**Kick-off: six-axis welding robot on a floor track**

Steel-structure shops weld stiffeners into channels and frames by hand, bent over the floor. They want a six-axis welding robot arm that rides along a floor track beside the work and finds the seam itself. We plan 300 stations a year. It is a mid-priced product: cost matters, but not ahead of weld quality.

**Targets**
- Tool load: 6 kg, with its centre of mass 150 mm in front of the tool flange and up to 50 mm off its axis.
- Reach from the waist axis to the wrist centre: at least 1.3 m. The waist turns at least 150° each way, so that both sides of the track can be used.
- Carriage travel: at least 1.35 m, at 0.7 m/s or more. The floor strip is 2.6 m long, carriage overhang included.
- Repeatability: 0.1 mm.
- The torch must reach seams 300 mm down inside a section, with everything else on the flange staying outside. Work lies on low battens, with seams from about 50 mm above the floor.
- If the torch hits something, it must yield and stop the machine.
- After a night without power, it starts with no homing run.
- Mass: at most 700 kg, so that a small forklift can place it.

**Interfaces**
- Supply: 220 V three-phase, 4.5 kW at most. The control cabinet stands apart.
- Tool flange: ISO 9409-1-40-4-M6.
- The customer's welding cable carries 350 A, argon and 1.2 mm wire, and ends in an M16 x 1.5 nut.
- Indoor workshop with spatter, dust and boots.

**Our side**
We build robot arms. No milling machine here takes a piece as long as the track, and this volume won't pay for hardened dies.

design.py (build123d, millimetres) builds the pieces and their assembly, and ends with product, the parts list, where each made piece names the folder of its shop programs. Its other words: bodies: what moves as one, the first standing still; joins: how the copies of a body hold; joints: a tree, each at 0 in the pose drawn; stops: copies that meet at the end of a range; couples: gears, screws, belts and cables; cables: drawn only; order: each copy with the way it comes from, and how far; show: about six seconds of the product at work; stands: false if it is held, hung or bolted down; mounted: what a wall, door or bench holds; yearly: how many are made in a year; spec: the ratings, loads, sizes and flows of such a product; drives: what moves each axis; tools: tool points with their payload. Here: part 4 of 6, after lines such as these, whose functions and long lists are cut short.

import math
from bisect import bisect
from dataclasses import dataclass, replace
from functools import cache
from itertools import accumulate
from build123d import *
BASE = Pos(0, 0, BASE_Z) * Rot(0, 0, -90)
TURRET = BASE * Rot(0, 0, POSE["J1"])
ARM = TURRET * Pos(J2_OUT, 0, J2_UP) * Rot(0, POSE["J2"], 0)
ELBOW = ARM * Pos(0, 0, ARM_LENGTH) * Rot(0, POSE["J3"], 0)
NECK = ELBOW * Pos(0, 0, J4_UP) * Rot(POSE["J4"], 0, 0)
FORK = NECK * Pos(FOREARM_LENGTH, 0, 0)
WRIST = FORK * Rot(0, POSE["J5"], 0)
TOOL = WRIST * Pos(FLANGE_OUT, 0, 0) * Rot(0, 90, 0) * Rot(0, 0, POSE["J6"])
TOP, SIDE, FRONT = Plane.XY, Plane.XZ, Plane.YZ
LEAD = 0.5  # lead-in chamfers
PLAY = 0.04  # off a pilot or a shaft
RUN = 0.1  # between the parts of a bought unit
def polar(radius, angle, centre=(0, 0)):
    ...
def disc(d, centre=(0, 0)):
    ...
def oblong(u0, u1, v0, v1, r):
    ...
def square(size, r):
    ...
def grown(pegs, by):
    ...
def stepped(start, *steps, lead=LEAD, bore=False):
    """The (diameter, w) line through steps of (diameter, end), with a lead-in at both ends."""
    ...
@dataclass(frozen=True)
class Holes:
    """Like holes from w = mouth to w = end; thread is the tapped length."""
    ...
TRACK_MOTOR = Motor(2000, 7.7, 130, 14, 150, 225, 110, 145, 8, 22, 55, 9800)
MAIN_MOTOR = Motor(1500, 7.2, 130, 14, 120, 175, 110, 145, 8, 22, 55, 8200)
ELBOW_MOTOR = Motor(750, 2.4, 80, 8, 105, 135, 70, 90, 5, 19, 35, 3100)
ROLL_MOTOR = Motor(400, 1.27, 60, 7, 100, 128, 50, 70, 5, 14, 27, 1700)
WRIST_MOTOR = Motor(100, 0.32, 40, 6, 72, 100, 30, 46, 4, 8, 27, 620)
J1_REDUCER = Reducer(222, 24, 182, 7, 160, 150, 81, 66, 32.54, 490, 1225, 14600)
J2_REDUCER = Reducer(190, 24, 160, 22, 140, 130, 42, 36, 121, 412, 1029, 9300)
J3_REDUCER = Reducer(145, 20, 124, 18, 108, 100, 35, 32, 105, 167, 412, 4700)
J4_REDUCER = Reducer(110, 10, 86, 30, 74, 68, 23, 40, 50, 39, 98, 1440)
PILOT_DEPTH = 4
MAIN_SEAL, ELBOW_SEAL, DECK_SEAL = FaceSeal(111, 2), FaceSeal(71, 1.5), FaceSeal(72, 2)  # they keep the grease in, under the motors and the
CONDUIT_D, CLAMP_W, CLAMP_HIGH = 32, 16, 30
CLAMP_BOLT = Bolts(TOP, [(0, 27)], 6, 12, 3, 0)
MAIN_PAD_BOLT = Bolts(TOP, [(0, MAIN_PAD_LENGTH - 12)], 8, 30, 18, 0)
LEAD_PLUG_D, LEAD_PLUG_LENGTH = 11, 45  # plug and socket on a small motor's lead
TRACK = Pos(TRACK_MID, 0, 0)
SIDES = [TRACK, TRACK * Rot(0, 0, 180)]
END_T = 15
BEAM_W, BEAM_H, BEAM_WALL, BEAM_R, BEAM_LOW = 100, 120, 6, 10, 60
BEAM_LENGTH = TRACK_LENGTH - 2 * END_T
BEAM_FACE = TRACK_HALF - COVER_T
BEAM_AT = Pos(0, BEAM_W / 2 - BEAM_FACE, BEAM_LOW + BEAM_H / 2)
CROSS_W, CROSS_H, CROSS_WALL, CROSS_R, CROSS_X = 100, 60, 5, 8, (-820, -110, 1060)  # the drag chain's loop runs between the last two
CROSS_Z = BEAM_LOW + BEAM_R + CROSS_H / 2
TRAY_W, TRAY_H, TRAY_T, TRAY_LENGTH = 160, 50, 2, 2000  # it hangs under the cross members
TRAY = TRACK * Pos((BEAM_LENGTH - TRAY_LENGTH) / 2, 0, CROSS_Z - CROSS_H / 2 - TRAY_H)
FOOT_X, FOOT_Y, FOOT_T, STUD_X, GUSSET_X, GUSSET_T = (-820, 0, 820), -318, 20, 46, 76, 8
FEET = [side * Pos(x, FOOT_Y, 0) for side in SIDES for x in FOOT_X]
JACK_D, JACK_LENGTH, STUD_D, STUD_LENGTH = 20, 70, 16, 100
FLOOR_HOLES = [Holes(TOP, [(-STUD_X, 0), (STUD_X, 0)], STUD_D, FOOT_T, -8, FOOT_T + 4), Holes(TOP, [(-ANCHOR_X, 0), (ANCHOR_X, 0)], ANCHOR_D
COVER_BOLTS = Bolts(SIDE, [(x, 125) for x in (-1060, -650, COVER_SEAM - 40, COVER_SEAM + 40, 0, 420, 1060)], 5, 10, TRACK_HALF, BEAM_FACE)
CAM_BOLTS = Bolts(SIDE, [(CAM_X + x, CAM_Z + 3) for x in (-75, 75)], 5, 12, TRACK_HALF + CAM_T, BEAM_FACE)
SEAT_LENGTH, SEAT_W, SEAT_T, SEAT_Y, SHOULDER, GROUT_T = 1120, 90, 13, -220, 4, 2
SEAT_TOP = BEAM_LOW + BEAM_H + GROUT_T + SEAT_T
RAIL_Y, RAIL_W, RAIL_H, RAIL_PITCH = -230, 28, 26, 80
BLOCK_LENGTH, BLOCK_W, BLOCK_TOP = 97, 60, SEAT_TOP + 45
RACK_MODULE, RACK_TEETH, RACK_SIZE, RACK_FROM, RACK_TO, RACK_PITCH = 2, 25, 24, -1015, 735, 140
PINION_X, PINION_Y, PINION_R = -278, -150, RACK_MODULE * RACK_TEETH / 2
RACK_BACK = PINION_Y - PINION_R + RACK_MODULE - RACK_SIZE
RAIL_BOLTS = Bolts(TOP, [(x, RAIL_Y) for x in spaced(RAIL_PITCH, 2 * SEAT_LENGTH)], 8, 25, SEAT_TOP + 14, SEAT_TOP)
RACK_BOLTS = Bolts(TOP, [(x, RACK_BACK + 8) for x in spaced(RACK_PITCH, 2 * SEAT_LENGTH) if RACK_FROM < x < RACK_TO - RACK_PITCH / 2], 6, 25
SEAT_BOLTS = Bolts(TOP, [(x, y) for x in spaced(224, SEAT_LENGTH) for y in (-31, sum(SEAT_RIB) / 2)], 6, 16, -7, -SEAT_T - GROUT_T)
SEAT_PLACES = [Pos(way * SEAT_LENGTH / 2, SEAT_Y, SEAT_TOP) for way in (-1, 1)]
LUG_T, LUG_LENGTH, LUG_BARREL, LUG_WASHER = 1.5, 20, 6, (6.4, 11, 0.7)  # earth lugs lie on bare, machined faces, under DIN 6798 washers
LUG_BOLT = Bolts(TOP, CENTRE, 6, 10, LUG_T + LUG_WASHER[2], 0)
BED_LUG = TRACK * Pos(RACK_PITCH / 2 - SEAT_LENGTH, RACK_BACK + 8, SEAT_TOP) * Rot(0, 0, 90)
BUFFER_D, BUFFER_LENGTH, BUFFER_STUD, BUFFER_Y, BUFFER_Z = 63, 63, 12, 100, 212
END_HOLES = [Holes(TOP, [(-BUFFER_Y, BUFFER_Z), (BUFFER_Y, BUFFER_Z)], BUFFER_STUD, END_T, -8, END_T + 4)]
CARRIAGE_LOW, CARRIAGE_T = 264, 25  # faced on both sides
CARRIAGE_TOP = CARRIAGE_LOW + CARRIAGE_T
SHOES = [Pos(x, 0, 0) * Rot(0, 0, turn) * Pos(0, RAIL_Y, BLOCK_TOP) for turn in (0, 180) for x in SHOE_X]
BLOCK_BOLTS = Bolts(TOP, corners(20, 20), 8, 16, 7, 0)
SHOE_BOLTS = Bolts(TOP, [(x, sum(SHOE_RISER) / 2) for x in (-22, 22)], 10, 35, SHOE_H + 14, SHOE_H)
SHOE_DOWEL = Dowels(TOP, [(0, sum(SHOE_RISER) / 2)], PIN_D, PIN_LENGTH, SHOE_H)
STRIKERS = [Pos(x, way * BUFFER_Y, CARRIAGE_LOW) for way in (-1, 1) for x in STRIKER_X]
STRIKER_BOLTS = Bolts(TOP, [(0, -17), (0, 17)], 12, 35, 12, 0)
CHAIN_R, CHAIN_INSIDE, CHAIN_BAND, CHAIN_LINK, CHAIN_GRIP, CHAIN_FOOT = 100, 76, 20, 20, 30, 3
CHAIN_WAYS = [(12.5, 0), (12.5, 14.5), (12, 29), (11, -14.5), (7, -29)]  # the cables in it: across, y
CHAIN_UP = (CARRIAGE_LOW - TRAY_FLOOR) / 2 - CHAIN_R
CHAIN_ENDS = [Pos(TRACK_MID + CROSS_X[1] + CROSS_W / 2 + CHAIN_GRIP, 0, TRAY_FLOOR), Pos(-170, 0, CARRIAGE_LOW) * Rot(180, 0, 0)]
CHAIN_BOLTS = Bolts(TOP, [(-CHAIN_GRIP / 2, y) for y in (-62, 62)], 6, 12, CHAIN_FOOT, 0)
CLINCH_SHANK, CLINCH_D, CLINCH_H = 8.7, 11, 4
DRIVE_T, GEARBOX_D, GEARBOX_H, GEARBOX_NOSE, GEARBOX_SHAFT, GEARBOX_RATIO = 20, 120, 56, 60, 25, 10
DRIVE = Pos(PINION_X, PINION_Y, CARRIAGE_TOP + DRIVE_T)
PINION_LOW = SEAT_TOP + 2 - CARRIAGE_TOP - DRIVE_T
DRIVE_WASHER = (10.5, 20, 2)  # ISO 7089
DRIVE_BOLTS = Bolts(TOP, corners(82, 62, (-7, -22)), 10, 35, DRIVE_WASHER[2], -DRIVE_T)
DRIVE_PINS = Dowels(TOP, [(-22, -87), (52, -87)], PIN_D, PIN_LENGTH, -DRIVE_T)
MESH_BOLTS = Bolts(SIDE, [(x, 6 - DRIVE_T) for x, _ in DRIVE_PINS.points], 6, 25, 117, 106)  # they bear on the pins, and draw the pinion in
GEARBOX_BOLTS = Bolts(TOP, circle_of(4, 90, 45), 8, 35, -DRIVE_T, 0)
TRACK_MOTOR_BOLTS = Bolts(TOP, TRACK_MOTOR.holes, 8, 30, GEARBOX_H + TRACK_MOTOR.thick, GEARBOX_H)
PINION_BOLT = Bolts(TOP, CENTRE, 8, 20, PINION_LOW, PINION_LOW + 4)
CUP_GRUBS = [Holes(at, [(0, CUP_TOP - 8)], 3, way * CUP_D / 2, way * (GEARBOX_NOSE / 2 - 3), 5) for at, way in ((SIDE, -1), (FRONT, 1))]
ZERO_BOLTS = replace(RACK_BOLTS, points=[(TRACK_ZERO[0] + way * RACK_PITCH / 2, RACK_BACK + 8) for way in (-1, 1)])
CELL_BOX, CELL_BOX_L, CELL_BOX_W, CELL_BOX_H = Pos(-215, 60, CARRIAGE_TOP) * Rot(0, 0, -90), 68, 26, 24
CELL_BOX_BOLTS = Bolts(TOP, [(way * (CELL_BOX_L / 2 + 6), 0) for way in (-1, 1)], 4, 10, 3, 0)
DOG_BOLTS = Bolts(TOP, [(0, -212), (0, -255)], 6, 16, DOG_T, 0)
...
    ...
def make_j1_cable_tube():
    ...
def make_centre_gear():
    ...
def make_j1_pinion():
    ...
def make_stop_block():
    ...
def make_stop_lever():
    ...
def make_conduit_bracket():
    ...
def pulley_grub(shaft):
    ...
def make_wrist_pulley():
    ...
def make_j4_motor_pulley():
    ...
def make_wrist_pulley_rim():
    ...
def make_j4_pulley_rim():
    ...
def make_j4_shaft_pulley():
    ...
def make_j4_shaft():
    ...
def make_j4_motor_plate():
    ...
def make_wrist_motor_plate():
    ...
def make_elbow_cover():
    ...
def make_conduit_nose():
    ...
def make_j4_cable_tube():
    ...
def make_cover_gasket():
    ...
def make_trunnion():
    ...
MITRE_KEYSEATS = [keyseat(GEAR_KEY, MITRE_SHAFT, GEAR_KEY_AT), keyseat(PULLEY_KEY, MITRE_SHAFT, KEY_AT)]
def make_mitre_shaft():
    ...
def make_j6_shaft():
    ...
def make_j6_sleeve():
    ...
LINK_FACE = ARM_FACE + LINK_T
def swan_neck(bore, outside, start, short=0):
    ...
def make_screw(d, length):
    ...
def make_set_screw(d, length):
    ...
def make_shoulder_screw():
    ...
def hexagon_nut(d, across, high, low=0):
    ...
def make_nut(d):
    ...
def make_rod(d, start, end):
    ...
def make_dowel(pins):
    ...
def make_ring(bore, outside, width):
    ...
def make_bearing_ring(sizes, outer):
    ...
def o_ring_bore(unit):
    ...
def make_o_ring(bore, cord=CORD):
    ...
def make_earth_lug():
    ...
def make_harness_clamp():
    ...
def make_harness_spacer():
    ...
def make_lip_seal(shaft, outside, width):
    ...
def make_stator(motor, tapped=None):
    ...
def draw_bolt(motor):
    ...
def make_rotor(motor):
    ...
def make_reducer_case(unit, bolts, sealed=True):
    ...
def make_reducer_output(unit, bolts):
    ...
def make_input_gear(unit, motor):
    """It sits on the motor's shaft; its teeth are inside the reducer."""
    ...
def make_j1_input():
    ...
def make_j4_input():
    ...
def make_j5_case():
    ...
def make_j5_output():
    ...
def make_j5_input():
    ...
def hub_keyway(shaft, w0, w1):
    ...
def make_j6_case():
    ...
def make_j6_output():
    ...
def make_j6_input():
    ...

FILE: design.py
def make_mitre_gear():
    """Straight teeth that run to the apex, at the origin."""
    pitch, half = MITRE_MODULE * MITRE_TEETH / 2, math.sqrt(0.5)
    cone = pitch / half
    toe, root = 1 - MITRE_FACE / cone, 1.25 * MITRE_MODULE * half
    flank = involute(MITRE_MODULE, MITRE_TEETH / half)
    sides = [[Vector(pitch + (x - cone) * half, y, pitch - (x - cone) * half) for x, y in (polar(r, way * a) for r, a in [(flank[0][0] - 0.6, flank[0][1]), *flank])] for way in (1, -1)]
    ends = [Wire([Edge.make_spline([p * k for p in sides[0]]), Edge.make_line(sides[0][-1] * k, sides[1][-1] * k), Edge.make_spline([p * k for p in sides[1][::-1]]), Edge.make_line(sides[1][0] * k, sides[0][0] * k)]) for k in (toe, 1)]
    with BuildPart() as part:
        turned([(2 * (pitch - root) * toe - 1, (pitch + root) * toe - 0.6), (2 * (pitch - root) * toe - 0.8, (pitch + root) * toe - 0.5), (2 * (pitch - root) + 0.4, pitch + root + 0.25), (MITRE_HUB, pitch + root + 2), (MITRE_HUB, MITRE_BACK)])
        with PolarLocations(0, MITRE_TEETH):
            add(Solid.make_loft(ends, ruled=True))
        prism(disc(MITRE_SHAFT), 0, MITRE_BACK, mode=Mode.SUBTRACT)
        hub_keyway(MITRE_SHAFT, 0, MITRE_BACK)
        drill(MITRE_GRUB)
    return part.part


def make_key(seat):
    with BuildPart() as part:
        prism(grown(seat.pegs, -0.01), seat.floor, seat.floor + 2 * seat.pegs[0][2], FRONT)
    return part.part


def make_belt(*wheels):
    pegs, edge = [(*at, pulley_d(teeth) / 2) for at, teeth in wheels], (PULLEY_FACE - BELT_W) / 2
    with BuildPart() as part:
        plate(grown(pegs, BELT_T), BELT_W, [pegs], edge - PULLEY_FACE)
    return part.part


def rail_section(gap):
    half = [(RAIL_W / 2, 0), (RAIL_W / 2, 8), (RAIL_W / 2 - 4, 12), (RAIL_W / 2 - 4, 16), (RAIL_W / 2, 20), (RAIL_W / 2, RAIL_H + gap)]
    with BuildSketch(FRONT) as section:
        Polygon(*[(y + gap, z) for y, z in half], *[(-y - gap, z) for y, z in half[::-1]], align=None)
    return section.sketch


def make_rail():
    bolts = RAIL_BOLTS.on(Pos(0, -RAIL_Y, -SEAT_TOP))
    with BuildPart() as part:
        extrude(rail_section(0), SEAT_LENGTH, both=True)
        drill(replace(bolts.sunk(RAIL_H), d=14), bolts.cleared())
    return part.part


def make_rail_block():
    with BuildPart() as part:
        prism(oblong(-BLOCK_W / 2, BLOCK_W / 2, SEAT_TOP + 6 - BLOCK_TOP, 0, 2), -BLOCK_LENGTH / 2, BLOCK_LENGTH / 2, FRONT)
        extrude(Pos(0, 0, SEAT_TOP - BLOCK_TOP) * rail_section(RUN / 2), BLOCK_LENGTH, both=True, mode=Mode.SUBTRACT)
        drill(BLOCK_BOLTS.tapped())
    return part.part


def make_rack():
    with BuildPart() as part:
        with Locations((RACK_FROM, RACK_BACK, SEAT_TOP)):
            Box(RACK_TO - RACK_FROM, RACK_SIZE - RACK_MODULE, RACK_SIZE, align=Align.MIN)  # to the pitch line
        drill(RACK_BOLTS.sunk(RACK_SIZE), RACK_BOLTS.cleared())
    return part.part


def make_rack_pinion():
    with BuildPart() as part:
        turned(stepped(PINION_LOW, (2 * PINION_R - RUN, PINION_LOW + 26), (42, PINION_LOW + 34)))  # to the pitch circle
        prism(disc(GEARBOX_SHAFT), PINION_BOLT.face, 0, mode=Mode.SUBTRACT)
        key(GEARBOX_SHAFT, PINION_BOLT.face, 0, Mode.SUBTRACT)
        drill(PINION_BOLT.cleared())
    return part.part


def gearbox_shaft(gap):
    return stepped(PINION_BOLT.face, (GEARBOX_SHAFT - 0.02 + gap, -60 - gap), (46 + gap, -12 + gap), lead=0)


def gearbox_hub(gap):
    return stepped(-12 + RUN - gap, (46 + gap, 30 + gap), (36 + gap, GEARBOX_H - TRACK_MOTOR.pilot_high - 2), lead=0)


def make_gearbox_case():
    with BuildPart() as part:
        turned(stepped(PINION_LOW + 36, (GEARBOX_NOSE - PLAY, 0), (GEARBOX_D, 24)))
        prism(square(TRACK_MOTOR.flange, 23), 22, GEARBOX_H)
        prism(disc(TRACK_MOTOR.pilot), GEARBOX_H - TRACK_MOTOR.pilot_high - 2, GEARBOX_H, mode=Mode.SUBTRACT)
        for line in (gearbox_shaft(RUN), gearbox_hub(RUN)):
            turned(line, mode=Mode.SUBTRACT)
        drill(GEARBOX_BOLTS.tapped(), TRACK_MOTOR_BOLTS.tapped(), Holes(SIDE, [(-22, 32), (-22, 47)], 9, TRACK_MOTOR.flange / 2, 58, kind="flat"))
    return part.part


def make_gearbox_output():
    with BuildPart() as part:
        turned(gearbox_shaft(0))
        key(GEARBOX_SHAFT, PINION_BOLT.face + 1, PINION_LOW + 32)
        drill(PINION_BOLT.tapped())
    return part.part


def make_gearbox_input():
    with BuildPart() as part:
        turned(gearbox_hub(0))
        prism(disc(TRACK_MOTOR.shaft), 0, GEARBOX_H, mode=Mode.SUBTRACT)
        key(TRACK_MOTOR.shaft, 0, GEARBOX_H, Mode.SUBTRACT)
    return part.part


def make_end_buffer():
    with BuildPart() as part:
        turned(stepped(1 - END_T, (BUFFER_STUD, 0), (BUFFER_D, BUFFER_LENGTH)))
    return part.part


def make_stop_pad(stop, bolt):
    high = abs(stop.top - stop.seat)
    with BuildPart() as part:
        prism(oblong(-stop.wide / 2, stop.wide / 2, 0, stop.long, 5), 0, high, edges=(0, 2))
        drill(bolt.sunk(high - bolt.head), bolt.cleared())
    return part.part


def make_chain_end():
    half, high = CHAIN_INSIDE / 2, 2 * CHAIN_UP - CHAIN_FOOT
    with BuildPart() as part:
        plate(oblong(-CHAIN_GRIP, 0, -70, 70, 4), CHAIN_FOOT, openings(CHAIN_BOLTS))
        prism(oblong(-half - 12, half + 12, 1, high, 1), -CHAIN_GRIP, 0, FRONT)  # the strain relief
        for way in (1, -1):
            prism(oblong(-6, CHAIN_LINK, CHAIN_FOOT, high, 5), way * half, way * (half + CHAIN_BAND), SIDE)  # the last link
        for _, y in CHAIN_WAYS:
            prism(disc(CHAIN_WAYS[0][0], (y, CHAIN_UP)), -CHAIN_GRIP, 0, FRONT, mode=Mode.SUBTRACT)
    return part.part


def make_battery_box():
    with BuildPart() as part:
        plate(oblong(-CELL_BOX_L / 2 - 12, CELL_BOX_L / 2 + 12, -7, 7, 5), CELL_BOX_BOLTS.head, openings(CELL_BOX_BOLTS))
        prism(oblong(-CELL_BOX_L / 2, CELL_BOX_L / 2, -CELL_BOX_W / 2, CELL_BOX_W / 2, 3), 0, CELL_BOX_H - 4)
        prism(oblong(1 - CELL_BOX_L / 2, CELL_BOX_L / 2 - 1, 1 - CELL_BOX_W / 2, CELL_BOX_W / 2 - 1, 3), CELL_BOX_H - 4, CELL_BOX_H, edges=(0, 2))  # the lid
    return part.part


def make_clinch_nut():
    with BuildPart() as part:
        turned(stepped(-0.9, (CLINCH_SHANK, 0), (CLINCH_D, CLINCH_H), lead=0), stepped(-0.9, (CHAIN_BOLTS.d, CLINCH_H), lead=0))
    return part.part


def make_conduit_clamp(twin=False):
    with BuildPart() as part:
        if twin:
            prism([*grown(PAIR, 2), (-SCANNER_LEAD / 2, -5, 4), (SCANNER_LEAD / 2, -5, 4)], 1 - CLAMP_W / 2, CLAMP_W / 2 - 1, Plane(CLIP))
            prism(PAIR, -CLAMP_W, CLAMP_W, Plane(CLIP), mode=Mode.SUBTRACT)
        plate(oblong(-CLAMP_W / 2, CLAMP_W / 2, -8, 33, 4), CLAMP_BOLT.head, openings(CLAMP_BOLT))
        prism(oblong(-7, 7, 1, CLAMP_HIGH, 1), 2 - CLAMP_W / 2, CLAMP_W / 2 - 2, FRONT)
        prism(disc(CONDUIT_D + 10, (0, CLAMP_HIGH)), -CLAMP_W / 2, CLAMP_W / 2, FRONT)
        prism(disc(CONDUIT_D + 4, (0, CLAMP_HIGH)), -CLAMP_W / 2, CLAMP_W / 2, FRONT, mode=Mode.SUBTRACT)
    return part.part


def make_conduit_gland():
    with BuildPart() as part:
        turned(stepped(-12, (GLAND_D, 0), (GLAND_D + 6, GLAND_OUT), lead=1), stepped(-12, (GLAND_D - 6, GLAND_OUT), lead=0))
        hexagon_nut(GLAND_D, GLAND_D + 9, 9)
    return part.part


def make_gland_nut():
    with BuildPart() as part:
        hexagon_nut(GLAND_D, GLAND_D + 9, 6, -BRACKET_T - 6)
    return part.part


def make_grommet(window, deep):
    with BuildPart() as part:
        prism(grown(window, 4), 0, 3, edges=(0, 1.5))
        prism(grown(window, 0.2), -deep, 0)
        prism(grown(window, -2), -deep, 3, mode=Mode.SUBTRACT)
    return part.part


def make_conduit_junction():
    with BuildPart() as part:
        prism([(0, 0, CONDUIT_D / 2 + 3), (0, JUNCTION_UP, 14)], 0, JUNCTION_H, edges=(0, 3))
        plate(oblong(0, 35, -2, 28, 5), JUNCTION_BOLTS.head, openings(JUNCTION_BOLTS))
    return part.part


def make_lead_plug():
    with BuildPart() as part:
        turned(stepped(0, (LEAD_PLUG_D - 2, 14), (LEAD_PLUG_D, LEAD_PLUG_LENGTH - 14), (LEAD_PLUG_D - 2, LEAD_PLUG_LENGTH)))
    return part.part


def astride(r):
    """How far the pair's middle lies from the axis of a round that both cables touch."""
    return math.sqrt(r * (r + SCANNER_LEAD))


def make_tie(pegs, head, tail):
    with BuildPart() as part:
        prism(grown(pegs, TIE_T), -TIE_W / 2, TIE_W / 2)
        with Locations(head * Pos(3, 0)):
            Box(6, 6, TIE_W + 3)
            Box(tail, TIE_T, TIE_W, align=(Align.MIN, Align.CENTER, Align.CENTER))
        prism(pegs, -TIE_W, TIE_W, mode=Mode.SUBTRACT)
    return part.part


def make_cable_tie():
    return make_tie(PAIR, Pos(SCANNER_LEAD, 0), TIE_TAIL)


def make_conduit_tie():
    r = CONDUIT_D / 2
    return make_tie([*PAIR, (0, -astride(r), r)], Pos(0, -astride(r)) * Rot(0, 0, -90) * Pos(r, 0), TIE_TAIL)


def make_neck_wrap():
    ends = [(TOP.offset(x), [*((u, astride(r + WRAP_T), each) for u, _, each in PAIR), (0, 0, r)]) for x, r in WRAP]
    with BuildPart() as part:
        loft([outline(grown(pegs, WRAP_T), plane) for plane, pegs in ends])
        loft([outline(pegs, plane) for plane, pegs in ends], mode=Mode.SUBTRACT)
    return part.part


def make_cable_guide():
    with BuildPart() as part:
        turned(stepped(-GUIDE_STUD.length, (GUIDE_STUD.d, 0), (GUIDE_COLLAR, 4), (GUIDE_WIRE - 1, GUIDE_OUT - (GUIDE_BORE + GUIDE_WIRE) / 2)))
        with Locations((0, 0, GUIDE_OUT)):
            Torus((GUIDE_BORE + GUIDE_WIRE) / 2, GUIDE_WIRE / 2, rotation=(90, 0, 0))
    return part.part


def make_conduit_elbow():
    with BuildPart() as part:
        prism(disc(NOSE_D + 6), FITTING_BACK, NOSE_END + NOSE_THREAD, edges=(5, 1))
        prism(disc(CONDUIT_D + 8), 0, FITTING_SIDE, FITTING_BRANCH, edges=(0, 1))
        prism(disc(OUTLET_D), 0, OUTLET_END, SIDE, edges=(0, 2))
        turned(stepped(FITTING_BACK + 6, (NOSE_D - 4, NOSE_END), (NOSE_D, NOSE_END + NOSE_THREAD), lead=0), mode=Mode.SUBTRACT)
        prism(disc(CONDUIT_D - 4), 0, FITTING_SIDE, FITTING_BRANCH, mode=Mode.SUBTRACT)
        prism(disc(OUTLET_D - 6), 0, OUTLET_END - OUTLET_INSERT, SIDE, mode=Mode.SUBTRACT)
        for d, point in OUTLET_WAYS:
            prism(disc(d, point), OUTLET_END - OUTLET_INSERT, OUTLET_END, SIDE, mode=Mode.SUBTRACT)
    return part.part


HOOD_TOP, INSERT_DEEP = 85, 16


def make_connector(k):
    bolts = SOCKET_BOLTS[k]
    half = bolts.points[0][0]
    with BuildPart() as part:
        plate(oblong(-half - 5, half + 5, -21.5, 21.5, 3), bolts.head, openings(bolts))
        prism(grown(SOCKET_WINDOWS[k], -0.5), -INSERT_DEEP, 0)  # insert
        prism(oblong(5 - half, half - 5, -21, 21, 4), bolts.head, HOOD_TOP - 20, edges=(0, 3))  # housing and hood
        prism(oblong(15 - half, half - 15, -26, 26, 3), 22, 34)  # latches
        prism(disc(36), HOOD_TOP - 20, HOOD_TOP, edges=(0, 4))
    return part.part


def make_collision_sensor():
    with BuildPart() as part:
        turned(stepped(ADAPTER_T - PILOT_DEPTH + 0.5, (SENSOR_D - PLAY, ADAPTER_T), (SENSOR_FLANGE, SENSOR_FLANGE_TOP), (SENSOR_D, SENSOR_TOP)))
        prism(oblong(-12, 12, 42, SENSOR_TOP - 1, 2), ARM_FACE, 6 - SENSOR_D / 2, SIDE)
        turned(stepped(SENSOR_SEAT - 14, (SENSOR_PLATE + 2, SENSOR_SEAT), (SENSOR_STEM + 5, SENSOR_TOP), lead=0), mode=Mode.SUBTRACT)
        drill(SENSOR_BOLTS.sunk(6), SENSOR_BOLTS.cleared(), SENSOR_ARM_BOLTS.tapped())
    return part.part


def make_sensor_nose():
    with BuildPart() as part:
        turned(stepped(SENSOR_SEAT - 6, (SENSOR_PLATE, SENSOR_SEAT), (SENSOR_STEM, MOUNT_FROM), (MOUNT_D, MOUNT_FACE), (MOUNT_PILOT - PLAY, MOUNT_FACE + PILOT_DEPTH - 1)))
        drill(MOUNT_BOLTS.tapped(), MOUNT_DOWEL.free())
    return part.part


def make_sensor_boot():
    with BuildPart() as part:
        turned(BOOT, BOOT_BORE)
    return part.part


def make_union_nut():
    with BuildPart() as part:
        turned([(41, UNION_FROM), (39, UNION_FROM + 3), (38, COLLAR_TOP - 1), (32, UNION_END)], stepped(UNION_FROM, (POWER_D, POWER_TO + 3), (COLLAR_D + 1, COLLAR_TOP), (BUSH_D + 0.5, UNION_END), bore=True))
    return part.part


def make_neck_jacket():
    return swan_neck(JACKET_BORE, JACKET_D, BUSH_FROM)


def make_nozzle_insulator():
    with BuildPart() as part:
        turned([*SLEEVE[:-1], (SLEEVE[-1][0], SLEEVE_BORE[-1][1])], SLEEVE_BORE)
    return part.part


def make_nozzle_seat():
    with BuildPart() as part:
        turned(NOZZLE_SEAT, SLEEVE[2:])
        with GridLocations(NOZZLE_D + 4, 0, 2, 1), Locations((0, 0, (SLEEVE_FLANGE + NOZZLE_FROM) / 2)):
            Box(4, NOZZLE_ROOT, 8, mode=Mode.SUBTRACT)  # spanner flats
    return part.part

def make_contact_tip():
    with BuildPart() as part:
        turned([(TIP_THREAD - 1, -TIP_STUD), (TIP_THREAD, LEAD - TIP_STUD), (TIP_THREAD, 0), (8, 0), (8, 16), (5, 28)], [(1.3, -TIP_STUD), (1.3, 28)])
    return part.part


def make_seam_scanner():
    with BuildPart() as part:
        prism(SCANNER, LINK_FACE, LINK_FACE + SCANNER_T, SIDE, edges=(2, 2))
        for point in SCANNER_PLUGS:
            prism(disc(12, point), SCANNER_BACK, 312)
        prism(oblong(72, 114, -LINK_FACE - SCANNER_T + 7, -LINK_FACE - 7, 3), 397, 410, mode=Mode.SUBTRACT)  # the window
        prism(disc(7, (118, 316)), LINK_FACE + SCANNER_T, LINK_FACE + SCANNER_T + 2, SIDE, edges=(0, 1))  # the lid's screw
        drill(SCANNER_BOLTS.tapped())
    return part.part


def make_workpiece():
    with BuildPart() as part:
        Box(WORK_W, WORK_LENGTH, WORK_H, align=(Align.MIN, Align.MAX, Align.MIN))
        for start, end in zip((0, *(at + WORK_T for at in STIFFENERS)), (*STIFFENERS, WORK_LENGTH)):
            with Locations((WORK_T, -start, WORK_T)):
                Box(WORK_W - 2 * WORK_T, end - start, WORK_H, align=(Align.MIN, Align.MAX, Align.MIN), mode=Mode.SUBTRACT)
        drill(Holes(FRONT, [(-55, WORK_H - 50), (55 - WORK_LENGTH, WORK_H - 50)], WORK_EYE, WORK_W, 0, kind="flat"))
    return part.part


def make_batten():
    with BuildPart() as part:
        Box(WORK_W, BATTEN_W, BATTEN_H, align=(Align.MIN, Align.CENTER, Align.MAX))
    return part.part


# ---------------------------------------------------------------- where the copies go
def copies(piece, places):
    return [place * piece for place in places]


def grub_place(frame, holes, shaft, length):
    """A set screw whose tip bears on a shaft of that diameter."""
    return frame * holes.places(shaft / 2 + length)[0]


def spot(frame, *point):
    return tuple((frame * Pos(*point)).position)


def route(d, finish, *stretches):
    """A cable along stretches of (body, frame, corners); each corner is rounded as widely as its two legs allow."""
    bodies, points = zip(*((body, Vector(spot(frame, *corner))) for body, frame, row in stretches for corner in row))
    legs = [b - a for a, b in zip(points, points[1:])]
    halves = [0, *(math.tan(math.radians(a.get_angle(b)) / 2) for a, b in zip(legs, legs[1:])), 0]
    radii = [leg.length / (a + b + 1e-9) for leg, a, b in zip(legs, halves, halves[1:])]
    through = [(bodies[0], points[0], legs[0])]
    for k in range(1, len(legs)):
        cut = halves[k] * min(radii[k - 1], radii[k])
        through += [(bodies[k], points[k] - legs[k - 1].normalized() * cut, legs[k - 1]), (bodies[k], points[k] + legs[k].normalized() * cut, legs[k])]
    through.append((bodies[-1], points[-1], legs[-1]))
    apart = [a for a, b in zip(through, through[1:]) if (a[1] - b[1]).length > 1] + through[-1:]
    return {"d": d, "finish": finish, "through": [[body, tuple(at), tuple(way.normalized())] for body, at, way in apart]}


def sections(through, holds):
    """The body and the plane across a pair of cables at each of its points; x follows the bends, and twists evenly from one hold's x to the next's."""
    planes, before, across = [], Vector(through[0][2]), Plane(holds[0]).x_dir
    for _, at, way in through:
        middle, before = (before + way).normalized(), Vector(way)
        across -= 2 * across.dot(middle) * middle
        planes.append(Plane(at, x_dir=across, z_dir=way))
    run, marks = [0, *accumulate((b.origin - a.origin).length for a, b in zip(planes, planes[1:]))], [(0, 0)]
    for hold in holds[1:]:
        k = min(range(len(planes)), key=lambda k: (planes[k].origin - hold.position).length)
        wanted, last = Plane(hold).x_dir, marks[-1][1]
        marks.append((run[k], last + (math.degrees(math.atan2(wanted.dot(planes[k].y_dir), wanted.dot(planes[k].x_dir))) - last + 90) % 180 - 90))
    twists = [next(a + (b - a) * (s - s0) / (s1 - s0) for (s0, a), (s1, b) in zip(marks, marks[1:]) if s <= s1) for s in run]
    return [(body, plane.location * Rot(0, 0, twist)) for (body, _, _), plane, twist in zip(through, planes, twists)]


def straight_through(body, hold, before, after):
    return body, hold, [(0, 0, z) for z in (-before, 0, after)]


def on_the_conduit(k, share, turn):
    """The place of the scanner's cables on the conduit, a share of the way round its bend from point k."""
    (_, start, way), (_, end, _) = CONDUIT["through"][k : k + 2]
    bend = Edge.make_tangent_arc(start, way, end)
    return Plane(bend @ share, x_dir=Plane(TURRET).y_dir.cross(bend % share), z_dir=bend % share).location * Rot(0, 0, turn) * Pos(0, astride(CONDUIT_D / 2))


LEAD_LOOK, CONDUIT_LOOK, EARTH_LOOK = "black rubber", "#66686e plastic", "#8ab82a plastic"
CONDUIT_WAY = [
    ("turret", TURRET, [(-148, -98, 262), (-90, -171, 259), (82, -198, 219)]),
    ("lower arm", ARM, [(11, -216, -62), (-38, -160, -9), (-46, -164, 86), (-53, -128, 221), (-40, -140, 417), (-24, -154, 536)]),
    ("elbow", ELBOW, [(91, -230, 56), (154, -57, -5), (260, 18, 37), (251, 236, 39), (46, 256, 87)]),
    ("elbow", ELBOW * J4_AXIS * FITTING_BRANCH.location, [(0, 0, FITTING_SIDE + 66), (0, 0, FITTING_SIDE)]),
]
CONDUIT = route(CONDUIT_D, CONDUIT_LOOK, *CONDUIT_WAY)
CLAMPS = [*(ARM * clamp for clamp in ARM_CLAMPS), ELBOW * ELBOW_CLAMP]
# The scanner's two cables are tied to the conduit across J2, gripped in the twin clamp on the lower arm, and taped to the neck; the 800 between the last two take J3 and J4.
# A loop of 650 then hangs behind the fork, and J5 (170) and J6 (330 a turn) draw it out through the eye
CONDUIT_TIES = [on_the_conduit(2, 0.55, 220), on_the_conduit(4, 0.6, 228)]
TWIN_CLIP = CLAMPS[1] * CLIP * Rot(0, 180, 0)
WRAP_AT = NECK * FRONT.location * Rot(0, 0, WRAP_TURN)
WRAP_ENDS = [WRAP_AT * Pos(0, astride(r + WRAP_T), x) for x, r in WRAP]
GUIDE_AT = FORK * Pos(GUIDE_X, GUIDE_SEAT, 0) * Rot(-90, 0, 0)
SCANNER_ENDS = [TURRET * Pos(-134, -88, 293) * Rot(0, 90, 0), TOOL * Pos(SCANNER_PLUGS[0][0], 10, SCANNER_BACK) * Rot(0, 0, 90)]
SCANNER_WAY = sections(route(
    SCANNER_LEAD, None,
    ("turret", SCANNER_ENDS[0], [(0, 0, 0), (0, 0, 40)]), ("turret", TURRET, [(-107, -138, 234), (0, -193, 218)]), straight_through("turret", CONDUIT_TIES[0], 26, 24),
    ("turret", TURRET, [(124, -220, 281)]), straight_through("lower arm", CONDUIT_TIES[1], 24, 41),
    ("lower arm", ARM, [(-134, -203, 11), (-141, -194, 196), (-77, -189, 428)]), straight_through("lower arm", TWIN_CLIP, 18, 51), ("lower arm", ARM, [(8, -200, 649), (48, -210, 698)]),
    ("elbow", ELBOW, [(130, -229, 100), (304, -158, 39), (303, -77, 149), (276, 51, 197)]), ("forearm", NECK, [(301, 50, 28)]),
    ("forearm", Plane(WRAP_ENDS[0].position, z_dir=WRAP_ENDS[1].position - WRAP_ENDS[0].position).location, [(0, 0, z) for z in (-13, 0, 45, 53)]),
    ("forearm", NECK, [(450, 80, 24), (701, 85, 33), (690, 170, 41), (510, 127, 46)]), straight_through("forearm", GUIDE_AT * Pos(0, 0, GUIDE_OUT) * Rot(-90, 0, 0), 36, 11),
    ("tool", TOOL, [(171, 0, 185), (138, 10, 228)]), ("tool", SCANNER_ENDS[1], [(0, 0, 0)]),
)["through"], [SCANNER_ENDS[0], *CONDUIT_TIES, TWIN_CLIP, *WRAP_ENDS, SCANNER_ENDS[1]])
CABLE_TIES = [SCANNER_WAY[k][1] * Rot(0, 0, turn) for k, turn in ((17, 180), (26, 0), (-3, 0))]
WRIST_LEADS, J4_LEADS = (135, 45, 225, 315), (92, 106)  # the leads' angles round J4's axis, and their y over the J4 motor
LEAD_PLUGS = [*(FORK * FRONT.location * Pos(*polar(12, angle), FORK_BACK - 2 - LEAD_PLUG_LENGTH) for angle in WRIST_LEADS), *(ELBOW * FRONT.location * Pos(y, 150, 115) for y in J4_LEADS)]
BEAMS = [side * BEAM_AT for side in SIDES]
CROSSES = [TRACK * Pos(x, 0, CROSS_Z) for x in CROSS_X]
ENDS = [side * FRONT.location * Pos(0, 0, BEAM_LENGTH / 2) for side in SIDES]
SEATS = [side * place for side in SIDES for place in SEAT_PLACES]
CLINCH_NUTS = [CHAIN_ENDS[0] * Pos(*point, -TRAY_T) * Rot(180, 0, 0) for point in CHAIN_BOLTS.points]
PINS = [*(SHOE_DOWEL.places(shoe)[0] for shoe in SHOES[:2]), *SOLE_DOWELS.places(), *DRIVE_PINS.places(DRIVE), *BASE_DOWELS.places(BASE)]
SPACERS = [BASE * FRONT.location * Pos(*point, BOX_BACK) for point in HARNESS_BOLTS.points]
LEDGES = [foot * Pos(0, 0, BEAM_LOW - FOOT_T) for foot in FEET]
GUSSETS = [foot * Pos(way * GUSSET_X - GUSSET_T / 2, -BEAM_FACE - FOOT_Y, BEAM_LOW) * FRONT.location for foot in FEET for way in (-1, 1)]
STUDS = [foot * Pos(*point) for foot in FEET for point in FLOOR_HOLES[0].points]
BUFFERS = [end * Pos(*point) * Rot(180, 0, 0) for end in ENDS for point in END_HOLES[0].points]
RIBS = [Rot(0, 0, turn) * Pos(POST_SIZE / 2, way * RIB_X + RIB_T / 2, POST_LOW) * SIDE.location for turn in (0, 90, 180, 270) for way in (-1, 1)]
LUGS = [BED_LUG, BASE * BASE_LUG, TURRET * TURRET_LUG, ARM * ARM_LUG]
J1_PADS, J2_PADS, J3_PADS = [BASE * pad for pad in LEVER_PADS], [TURRET * pad for pad in J2_STOP.pads], [ARM * pad for pad in J3_STOP.pads]
DRIVE_WASHERS = [DRIVE * Pos(*point) for point in DRIVE_BOLTS.points]
MESH_NUTS = [DRIVE * place for place in MESH_BOLTS.tapped().places(MESH_BOLTS.face)]
MAIN_MOTORS = [TURRET * J1_MOTOR, TURRET * J2_MOTOR]
TRACK_MOTOR_AT = DRIVE * Pos(0, 0, GEARBOX_H)
J1_ROTOR = TURRET * J1_MOTOR * Rot(0, 0, J1_MOTOR_ANGLE)
WRIST_PULLEYS = [FORK * side * Pos(x, 0, WRIST_BELT_AT) for side, x in zip(FORK_SIDES, (J6_MOTOR_X, J5_MOTOR_X))] + [frame * side * Pos(0, 0, WRIST_BELT_AT) for frame, side in zip((WRIST, FORK), FORK_SIDES)]
CARTRIDGE = WRIST * SIDE.location
J6_SPINDLE = WRIST * MITRES[1]
MITRE_BEARINGS = [frame * Pos(0, 0, w) for frame, row in ((CARTRIDGE, SHAFT_BEARINGS_AT), (J6_SPINDLE, J6_BEARINGS_AT)) for w in row]
GEAR_KEYS = [CARTRIDGE, J6_SPINDLE, J6_SPINDLE * Pos((WAVE_SHAFT - MITRE_SHAFT) / 2, 0, WAVE_KEY_AT - GEAR_KEY_AT)]
PLUGS = [frame * place for frame, sets in ((TURRET, TURRET_PLUGS), (ELBOW, ELBOW_PLUGS), (WRIST, WRIST_PLUGS)) for holes in sets for place in holes.places(holes.mouth - 1.5)]
PULLEY_GRUBS = [grub_place(place, pulley_grub(shaft), shaft - 0.02, 6) for place, shaft in [*((place, MITRE_SHAFT) for place in WRIST_PULLEYS), (ELBOW * J4_PULLEYS[0], ROLL_MOTOR.shaft)]]
MITRE_GRUBS = [grub_place(WRIST * place, MITRE_GRUB, MITRE_SHAFT - 0.02, 5) for place in MITRES]
PINION_SET = grub_place(TURRET * PINION_AT, PINION_HOLE, MAIN_MOTOR.shaft - 0.02, 8)
HOLDER_SET = TORCH_BODY * HOLDER_GRUB.places(-POWER_D / 2 - 10)[0]
CUP_SETS = [DRIVE * holes.places(holes.way * ((GEARBOX_NOSE - PLAY) / 2 + 4))[0] for holes in CUP_GRUBS]
INLET_AT = TORCH_BODY * INLET.location * Pos(0, 0, INLET_SEAT)
NOZZLE_AT = TOOL * TORCH_END

ORANGE, BLACK, PALE = "#cf7040 paint", "#1c1c22 paint", "#d6d8cf paint"
STEEL, DARK = "zinc steel", "blackened steel"
SCREWS = {  # the bolts, their finish, and the frames that they stand in; class 12.9, and set in threadlock like the set screws
    "Seat screw": (SEAT_BOLTS, DARK, SEATS),
    "Rail screw": (RAIL_BOLTS, DARK, SIDES),
    "Rack screw": (RACK_BOLTS, DARK, [TRACK]),
    "Zero block screw": (ZERO_BOLTS, DARK, SIDES[1:]),
    "Lug screw": (LUG_BOLT, STEEL, LUGS),
    "Track cover screw": (COVER_BOLTS, STEEL, SIDES),
    "Cam screw": (CAM_BOLTS, STEEL, [TRACK]),
    "Block screw": (BLOCK_BOLTS, DARK, SHOES),
    "Shoe screw": (SHOE_BOLTS, STEEL, SHOES),
    "Striker screw": (STRIKER_BOLTS, STEEL, STRIKERS),
    "Chain screw": (CHAIN_BOLTS, STEEL, CHAIN_ENDS),
    "Dog screw": (DOG_BOLTS, DARK, DOGS),
    "Battery box screw": (CELL_BOX_BOLTS, STEEL, [CELL_BOX]),
    "Drive plate screw": (DRIVE_BOLTS, DARK, [DRIVE]),
    "Mesh screw": (MESH_BOLTS, DARK, [DRIVE]),
    "Gearbox screw": (GEARBOX_BOLTS, DARK, [DRIVE]),
    "Track motor screw": (TRACK_MOTOR_BOLTS, DARK, [DRIVE]),
    "Pinion screw": (PINION_BOLT, DARK, [DRIVE]),
    "Pedestal screw": (SOLE_BOLTS, STEEL, [Pos()]),
    "Base screw": (BASE_BOLTS, DARK, [BASE]),
    "Earth screw": (EARTH_BOLTS, STEEL, [BASE]),
    "Panel screw": (PANEL_BOLTS, DARK, [BASE]),
    "Connector screw": (SOCKET_BOLTS[0], STEEL, [BASE * SOCKETS[0]]),
    "Signal connector screw": (SOCKET_BOLTS[1], STEEL, [BASE * SOCKETS[1]]),
    "Harness clamp screw": (HARNESS_BOLTS, STEEL, [BASE]),
    "Board screw": (BOARD_BOLTS, STEEL, [BASE * BOARD]),
    "J1 buffer screw": (MAIN_PAD_BOLT, DARK, J1_PADS),
    "J1 output screw": (J1_OUTPUT_BOLTS, DARK, [BASE * J1_SEAT]),
    "J1 case screw": (J1_CASE_BOLTS, DARK, [TURRET * J1_SEAT]),
    "Centre gear screw": (GEAR_BOLTS, DARK, [TURRET * GEAR_AT]),
    "Main motor screw": (MAIN_MOTOR_BOLTS, DARK, MAIN_MOTORS),
    "Stop screw": (STOP_BOLTS, ORANGE, [TURRET]),
    "Bracket screw": (BRACKET_BOLTS, DARK, [TURRET]),
    "Junction screw": (JUNCTION_BOLTS, DARK, [TURRET * JUNCTION]),
    "J2 case screw": (J2_CASE_BOLTS, ORANGE, [TURRET * J2_SEAT]),
    "J2 buffer screw": (MAIN_PAD_BOLT, ORANGE, J2_PADS),
    "J2 draw screw": (draw_bolt(MAIN_MOTOR), DARK, [TURRET * J2_MOTOR]),
    "J2 output screw": (J2_OUTPUT_BOLTS, ORANGE, [ARM * ARM_J2_SEAT]),
    "J3 output screw": (J3_OUTPUT_BOLTS, ORANGE, [ARM * ARM_J3_SEAT]),
    "Clamp screw": (CLAMP_BOLT, STEEL, CLAMPS),
    "J3 case screw": (J3_CASE_BOLTS, ORANGE, [ELBOW * J3_SEAT]),
    "J3 buffer screw": (J3_STOP_BOLT, ORANGE, J3_PADS),
    "J3 motor screw": (ELBOW_MOTOR_BOLTS, DARK, [ELBOW * J3_MOTOR]),
    "J3 draw screw": (draw_bolt(ELBOW_MOTOR), DARK, [ELBOW * J3_MOTOR]),
    "J4 case screw": (J4_CASE_BOLTS, DARK, [ELBOW * J4_SEAT]),
    "J4 shaft screw": (J4_SHAFT_BOLTS, DARK, [ELBOW * J4_AXIS]),
    "J4 pulley screw": (J4_PULLEY_BOLTS, DARK, [ELBOW * J4_AXIS]),
    "J4 motor screw": (ROLL_MOTOR_BOLTS, DARK, [ELBOW * J4_MOTOR]),
    "J4 plate screw": (J4_PLATE_BOLTS, DARK, [ELBOW * J4_MOTOR]),
    "Elbow cover screw": (REAR_BOLTS, DARK, [ELBOW]),
    "Nose screw": (NOSE_BOLTS, STEEL, [ELBOW * J4_AXIS]),
    "J4 output screw": (J4_OUTPUT_BOLTS, DARK, [NECK * FRONT.location * Pos(0, 0, J4_FACE)]),
    "Neck screw": (NECK_BOLTS, ORANGE, [NECK]),
    "Wrist motor screw": (WRIST_MOTOR_BOLTS, DARK, [FORK * place for place in WRIST_MOTORS]),
    "Wrist plate screw": (WRIST_PLATE_BOLTS, DARK, [FORK * place for place in WRIST_MOTORS]),
    "Side cover screw": (SIDE_COVER_BOLTS, ORANGE, [FORK * place for place in COVERS]),
    "J5 case screw": (J5_CASE_BOLTS, DARK, [FORK * J5_SEAT]),
    "J5 output screw": (J5_OUTPUT_BOLTS, DARK, [WRIST * J5_SEAT]),
    "Trunnion screw": (TRUNNION_BOLTS, DARK, [CARTRIDGE]),
    "J6 sleeve screw": (J6_SLEEVE_BOLTS, DARK, [WRIST * J6_AXIS]),
    "J6 case screw": (J6_CASE_BOLTS, ORANGE, [WRIST * J6_SEAT]),
    "Flange screw": (FLANGE_BOLTS, DARK, [TOOL]),
    "Adapter screw": (ADAPTER_BOLTS, DARK, [TOOL]),
    "Sensor screw": (SENSOR_BOLTS, STEEL, [TOOL]),
    "Power block screw": (MOUNT_BOLTS, STEEL, [TORCH_BODY]),
    "Scanner arm screw": (replace(SENSOR_ARM_BOLTS, points=SENSOR_ARM_BOLTS.points + LINK_BOLTS.points), STEEL, [TOOL]),
    "Scanner screw": (SCANNER_BOLTS, STEEL, [TOOL]),
}


def screws(name):
    bolts, _, frames = SCREWS[name]
    return copies(make_screw(bolts.d, bolts.length), [place for frame in frames for place in bolts.places(frame)])


if __name__ == "__main__":
    assembly = Compound(children=[
        *copies(make_beam(), BEAMS),  # Beam
        *copies(make_cross_member(), CROSSES),  # Cross member
        *copies(make_end_plate(), ENDS),  # End plate
        *copies(make_rail_seat(), SEATS),  # Rail seat
        *copies(make_seat_grout(), SEATS),  # Seat grout
        TRAY * make_cable_tray(),  # Cable tray-1
        *copies(make_clinch_nut(), CLINCH_NUTS),  # Tray nut
        *copies(make_chain_end(), CHAIN_ENDS),  # Drag chain end
        *copies(make_foot(), LEDGES),  # Foot
        *copies(make_gusset(), GUSSETS),  # Gusset
        *copies(make_floor_plate(), FEET),  # Floor plate
        *copies(make_screw(JACK_D, JACK_LENGTH), [foot * Pos(0, 0, FOOT_T + JACK_LENGTH) for foot in FEET]),  # Jack screw
        *copies(make_nut(JACK_D), [foot * Pos(0, 0, BEAM_LOW) for foot in FEET]),  # Jack nut
        *copies(make_rod(STUD_D, -STUD_LENGTH, 0), [stud * Pos(0, 0, STUD_LENGTH + 1) for stud in STUDS]),  # Stud
        *copies(make_nut(STUD_D), [stud * Pos(0, 0, BEAM_LOW) for stud in STUDS]),  # Stud nut
        *copies(make_rail(), [side * Pos(0, RAIL_Y, SEAT_TOP) for side in SIDES]),  # Rail
        TRACK * make_rack(),  # Rack-1
        SIDES[1] * make_zero_block(),  # Zero block-1
        *copies(make_earth_lug(), LUGS),  # Earth lug
        *copies(make_ring(*LUG_WASHER), [lug * Pos(0, 0, LUG_T) for lug in LUGS]),  # Lug washer
        *copies(make_end_buffer(), BUFFERS),  # End buffer
        *copies(make_track_cover(), SIDES),  # Track cover
        *copies(make_short_track_cover(), SIDES),  # Short track cover
        TRACK * CAM_AT * make_limit_cam(),  # Limit cam-1
        *copies(make_rail_block(), SHOES),  # Rail block
        *copies(make_shoe(), SHOES),  # Shoe
        *copies(make_striker(), STRIKERS),  # Striker
        *copies(make_dowel(SHOE_DOWEL), PINS),  # Mounting dowel
        Pos() * make_carriage(),  # Carriage-1
        Pos(*CABLE_HOLE, CARRIAGE_TOP) * make_grommet(disc(CABLE_HOLE_D), CARRIAGE_T),  # Carriage grommet-1
        DOGS[0] * make_limit_dog(),  # Limit dog-1
        DOGS[1] * make_zero_pointer(),  # Zero pointer-1
        CELL_BOX * make_battery_box(),  # Track battery box-1
        DRIVE * make_drive_plate(),  # Drive plate-1
        *copies(make_ring(*DRIVE_WASHER), DRIVE_WASHERS),  # Drive plate washer
        *copies(make_nut(MESH_BOLTS.d), MESH_NUTS),  # Mesh nut
        DRIVE * make_pinion_guard(),  # Pinion guard-1
        *copies(make_set_screw(3, 4), CUP_SETS),  # Guard set screw
        DRIVE * make_gearbox_case(),  # Track gearbox case-1
        DRIVE * make_gearbox_output(),  # Track gearbox output-1
        DRIVE * make_gearbox_input(),  # Track gearbox input-1
        DRIVE * make_rack_pinion(),  # Rack pinion-1
        TRACK_MOTOR_AT * make_stator(TRACK_MOTOR),  # Track stator-1
        TRACK_MOTOR_AT * make_rotor(TRACK_MOTOR),  # Track rotor-1
        Pos() * make_pedestal_sole(),  # Pedestal sole-1

        Pos(0, 0, POST_LOW + POST_H / 2) * make_pedestal_post(),  # Pedestal post-1
        *copies(make_pedestal_rib(), RIBS),  # Pedestal rib
        BASE * make_pedestal_cap(),  # Pedestal cap-1
        BASE * make_base(),  # Base-1
        BASE * make_connector_plate(),  # Connector plate-1
        BASE * SOCKETS[0] * make_connector(0),  # Connector-1
        BASE * SOCKETS[1] * make_connector(1),  # Signal connector-1
        *copies(make_ring(BOARD_BOLTS.d, STANDOFF_D, STANDOFF_H), [BASE * FRONT.location * Pos(*point, BOX_BACK - PANEL_T) for point in STANDOFFS]),  # Standoff
        BASE * BOARD * make_battery_board(),  # Battery board-1
        BASE * make_j1_cable_tube(),  # J1 cable tube-1
        *copies(make_harness_spacer(), SPACERS),  # Harness spacer
        BASE * make_harness_clamp(),  # Harness clamp-1
        BASE * make_stop_lever(),  # Stop lever-1
        BASE * Pos(*PIVOT_AT, PIVOT_FLOOR) * make_shoulder_screw(),  # Lever screw-1
        *copies(make_stop_pad(J2_STOP, MAIN_PAD_BOLT), J1_PADS),  # J1 buffer
        BASE * Pos(0, 0, DECK_SEAT - DECK_SEAL.deep / 2) * make_o_ring(DECK_SEAL.bore, DECK_SEAL.cord),  # Deck O-ring-1
        BASE * J1_SEAT * make_reducer_output(J1_REDUCER, J1_OUTPUT_BOLTS),  # J1 reducer carrier-1
        TURRET * J1_SEAT * make_reducer_case(J1_REDUCER, J1_CASE_BOLTS),  # J1 reducer case-1
        TURRET * J1_SEAT * Pos(0, 0, -J1_REDUCER.sunk / 2) * make_o_ring(o_ring_bore(J1_REDUCER)),  # J1 O-ring-1
        TURRET * GEAR_AT * make_j1_input(),  # J1 reducer input-1
        TURRET * GEAR_AT * make_centre_gear(),  # Centre gear-1
        TURRET * PINION_AT * make_j1_pinion(),  # J1 pinion-1
        PINION_SET * make_set_screw(PINION_HOLE.d, 8),  # Pinion set screw-1
        TURRET * Pos(0, 0, GEAR_ROOF) * make_lip_seal(*J1_SEAL),  # J1 lip seal-1
        TURRET * make_turret(),  # Turret-1
        *copies(make_stator(MAIN_MOTOR), MAIN_MOTORS),  # Main stator
        *copies(make_o_ring(MAIN_SEAL.bore, MAIN_SEAL.cord), [place * Pos(0, 0, -MAIN_SEAL.deep / 2) for place in MAIN_MOTORS]),  # Main motor O-ring
        *copies(make_rotor(MAIN_MOTOR), [J1_ROTOR, TURRET * J2_MOTOR]),  # Main rotor
        TURRET * SIDE.location * Pos(0, 0, COLUMN_FAR) * Rot(180, 0, 0) * make_grommet([(u, -v, r) for u, v, r in TURRET_WINDOW], TURRET_WALL),  # Turret grommet-1
        TURRET * make_stop_block(),  # Stop block-1
        STOP_DOWEL.places(TURRET)[0] * make_dowel(STOP_DOWEL),  # Stop dowel-1
        TURRET * make_conduit_bracket(),  # Conduit bracket-1
        *copies(make_conduit_gland(), [TURRET * gland for gland in GLANDS]),  # Conduit gland
        *copies(make_gland_nut(), [TURRET * gland for gland in GLANDS]),  # Gland nut
        TURRET * JUNCTION * make_conduit_junction(),  # Conduit junction-1
        *copies(make_conduit_clamp(), CLAMPS[::2]),  # Conduit clamp
        CLAMPS[1] * make_conduit_clamp(twin=True),  # Twin clamp-1
        *copies(make_set_screw(PLUG_D, 8), PLUGS),  # Grease plug
        TURRET * J2_SEAT * make_reducer_case(J2_REDUCER, J2_CASE_BOLTS),  # J2 reducer case-1
        TURRET * J2_SEAT * Pos(0, 0, -J2_REDUCER.sunk / 2) * make_o_ring(o_ring_bore(J2_REDUCER)),  # J2 O-ring-1
        TURRET * J2_MOTOR * make_input_gear(J2_REDUCER, MAIN_MOTOR),  # J2 input gear-1
        *copies(make_stop_pad(J2_STOP, MAIN_PAD_BOLT), J2_PADS),  # J2 buffer
        ARM * ARM_J2_SEAT * make_reducer_output(J2_REDUCER, J2_OUTPUT_BOLTS),  # J2 reducer output-1
        ARM * make_lower_arm(),  # Lower arm-1
        ARM * ARM_J3_SEAT * make_reducer_output(J3_REDUCER, J3_OUTPUT_BOLTS),  # J3 reducer output-1
        ELBOW * J3_SEAT * make_reducer_case(J3_REDUCER, J3_CASE_BOLTS),  # J3 reducer case-1
        ELBOW * J3_SEAT * Pos(0, 0, -J3_REDUCER.sunk / 2) * make_o_ring(o_ring_bore(J3_REDUCER)),  # J3 O-ring-1
        ELBOW * J3_MOTOR * make_input_gear(J3_REDUCER, ELBOW_MOTOR),  # J3 input gear-1
        ELBOW * J3_MOTOR * make_stator(ELBOW_MOTOR),  # J3 stator-1
        ELBOW * J3_MOTOR * Pos(0, 0, -ELBOW_SEAL.deep / 2) * make_o_ring(ELBOW_SEAL.bore, ELBOW_SEAL.cord),  # J3 motor O-ring-1
        ELBOW * J3_MOTOR * make_rotor(ELBOW_MOTOR),  # J3 rotor-1
        *copies(make_stop_pad(J3_STOP, J3_STOP_BOLT), J3_PADS),  # J3 buffer
        ELBOW * make_elbow(),  # Elbow-1
        ELBOW * J4_MOTOR * make_stator(ROLL_MOTOR, ROLL_MOTOR_BOLTS),  # J4 stator-1
        ELBOW * J4_MOTOR * make_rotor(ROLL_MOTOR),  # J4 rotor-1
        ELBOW * J4_MOTOR * make_j4_motor_plate(),  # J4 motor plate-1
        ELBOW * J4_PULLEYS[0] * make_j4_motor_pulley(),  # J4 motor pulley-1
        ELBOW * J4_PULLEYS[0] * make_j4_pulley_rim(),  # J4 pulley rim-1
        ELBOW * J4_PULLEYS[1] * make_j4_shaft_pulley(),  # J4 shaft pulley-1
        ELBOW * FRONT.location * Pos(0, 0, J4_BELT_AT + PULLEY_FACE) * make_belt((J4_AT, J4_SHAFT_TEETH), (J4_MOTOR_AT, J4_MOTOR_TEETH)),  # J4 belt-1
        ELBOW * J4_AXIS * make_j4_shaft(),  # J4 shaft-1
        ELBOW * J4_AXIS * Pos(0, 0, J4_BEARING_AT) * make_bearing_ring(J4_BEARING, False),  # J4 bearing inner-1
        ELBOW * J4_AXIS * Pos(0, 0, J4_BEARING_AT) * make_bearing_ring(J4_BEARING, True),  # J4 bearing outer-1
        ELBOW * J4_AXIS * make_j4_input(),  # J4 reducer input-1
        ELBOW * J4_SEAT * make_reducer_case(J4_REDUCER, J4_CASE_BOLTS, sealed=False),  # J4 reducer case-1
        ELBOW * FRONT.location * make_elbow_cover(),  # Elbow cover-1
        ELBOW * J4_AXIS * make_conduit_nose(),  # Conduit nose-1
        ELBOW * J4_AXIS * make_conduit_elbow(),  # Conduit elbow-1
        ELBOW * J4_AXIS * make_j4_cable_tube(),  # J4 cable tube-1
        NECK * FRONT.location * Pos(0, 0, J4_FACE) * make_reducer_output(J4_REDUCER, J4_OUTPUT_BOLTS),  # J4 reducer output-1
        NECK * make_neck(),  # Neck-1
        *copies(make_dowel(NECK_DOWELS), NECK_DOWELS.places(NECK)),  # Neck dowel
        FORK * make_fork(),  # Fork-1
        *copies(make_cover_gasket(), [FORK * place for place in COVERS]),  # Cover gasket
        *copies(make_side_cover(), [FORK * place for place in COVERS]),  # Side cover
        *copies(make_stator(WRIST_MOTOR, WRIST_MOTOR_BOLTS), [FORK * place for place in WRIST_MOTORS]),  # Wrist stator
        *copies(make_rotor(WRIST_MOTOR), [FORK * place for place in WRIST_MOTORS]),  # Wrist rotor
        *copies(make_wrist_motor_plate(), [FORK * place for place in WRIST_MOTORS]),  # Wrist motor plate
        *copies(make_wrist_pulley(), WRIST_PULLEYS),  # Wrist pulley
        *copies(make_wrist_pulley_rim(), WRIST_PULLEYS[:2]),  # Wrist pulley rim
        *copies(make_set_screw(3, 6), PULLEY_GRUBS),  # Pulley set screw
        WRIST_PULLEYS[0] * make_belt(((0, 0), WRIST_TEETH), ((-J6_MOTOR_X, 0), WRIST_TEETH)),  # J6 belt-1
        WRIST_PULLEYS[1] * make_belt(((0, 0), WRIST_TEETH), ((-J5_MOTOR_X, 0), WRIST_TEETH)),  # J5 belt-1
        FORK * J5_SEAT * make_j5_case(),  # J5 reducer case-1
        FORK * J5_SEAT * make_j5_input(),  # J5 reducer input-1
        WRIST * J5_SEAT * make_j5_output(),  # J5 reducer output-1
        CARTRIDGE * Pos(0, 0, CHEEK_BEARING_AT) * make_bearing_ring(CHEEK_BEARING, False),  # Cheek bearing inner-1
        CARTRIDGE * Pos(0, 0, CHEEK_BEARING_AT) * make_bearing_ring(CHEEK_BEARING, True),  # Cheek bearing outer-1
        WRIST * make_wrist_housing(),  # Wrist housing-1
        CARTRIDGE * make_trunnion(),  # Trunnion-1
        CARTRIDGE * Pos(0, 0, TRUNNION_GROOVE_AT + TRUNNION_GROOVE_W / 2) * make_o_ring(*TRUNNION_RING),  # Trunnion O-ring-1
        CARTRIDGE * Pos(0, 0, SHAFT_SEAL_AT) * make_lip_seal(*SHAFT_SEAL),  # Mitre lip seal-1
        CARTRIDGE * make_mitre_shaft(),  # Mitre shaft-1
        WRIST * J6_AXIS * make_j6_sleeve(),  # J6 sleeve-1
        J6_SPINDLE * Pos(0, 0, J6_GROOVE_AT + TRUNNION_GROOVE_W / 2) * make_o_ring(*J6_SLEEVE_RING),  # J6 sleeve O-ring-1
        J6_SPINDLE * make_j6_shaft(),  # J6 shaft-1
        *copies(make_ring(*MITRE_SHIM), [WRIST * place * Pos(0, 0, MITRE_BACK) for place in MITRES]),  # Mitre shim
        CARTRIDGE * make_key(MITRE_KEYSEATS[1]),  # Shaft key-1
        *copies(make_key(MITRE_KEYSEATS[0]), GEAR_KEYS),  # Gear key
        *copies(make_bearing_ring(SHAFT_BEARING, False), MITRE_BEARINGS),  # Mitre bearing inner
        *copies(make_bearing_ring(SHAFT_BEARING, True), MITRE_BEARINGS),  # Mitre bearing outer
        *copies(make_mitre_gear(), [WRIST * place for place in MITRES]),  # Mitre gear
        *copies(make_set_screw(MITRE_GRUB.d, 5), MITRE_GRUBS),  # Mitre set screw
        WRIST * J6_SEAT * make_j6_case(),  # J6 reducer case-1
        J6_SPINDLE * Pos(0, 0, WRIST_FACE) * make_j6_input(),  # J6 reducer input-1
        WRIST * J6_SEAT * make_j6_output(),  # J6 reducer output-1
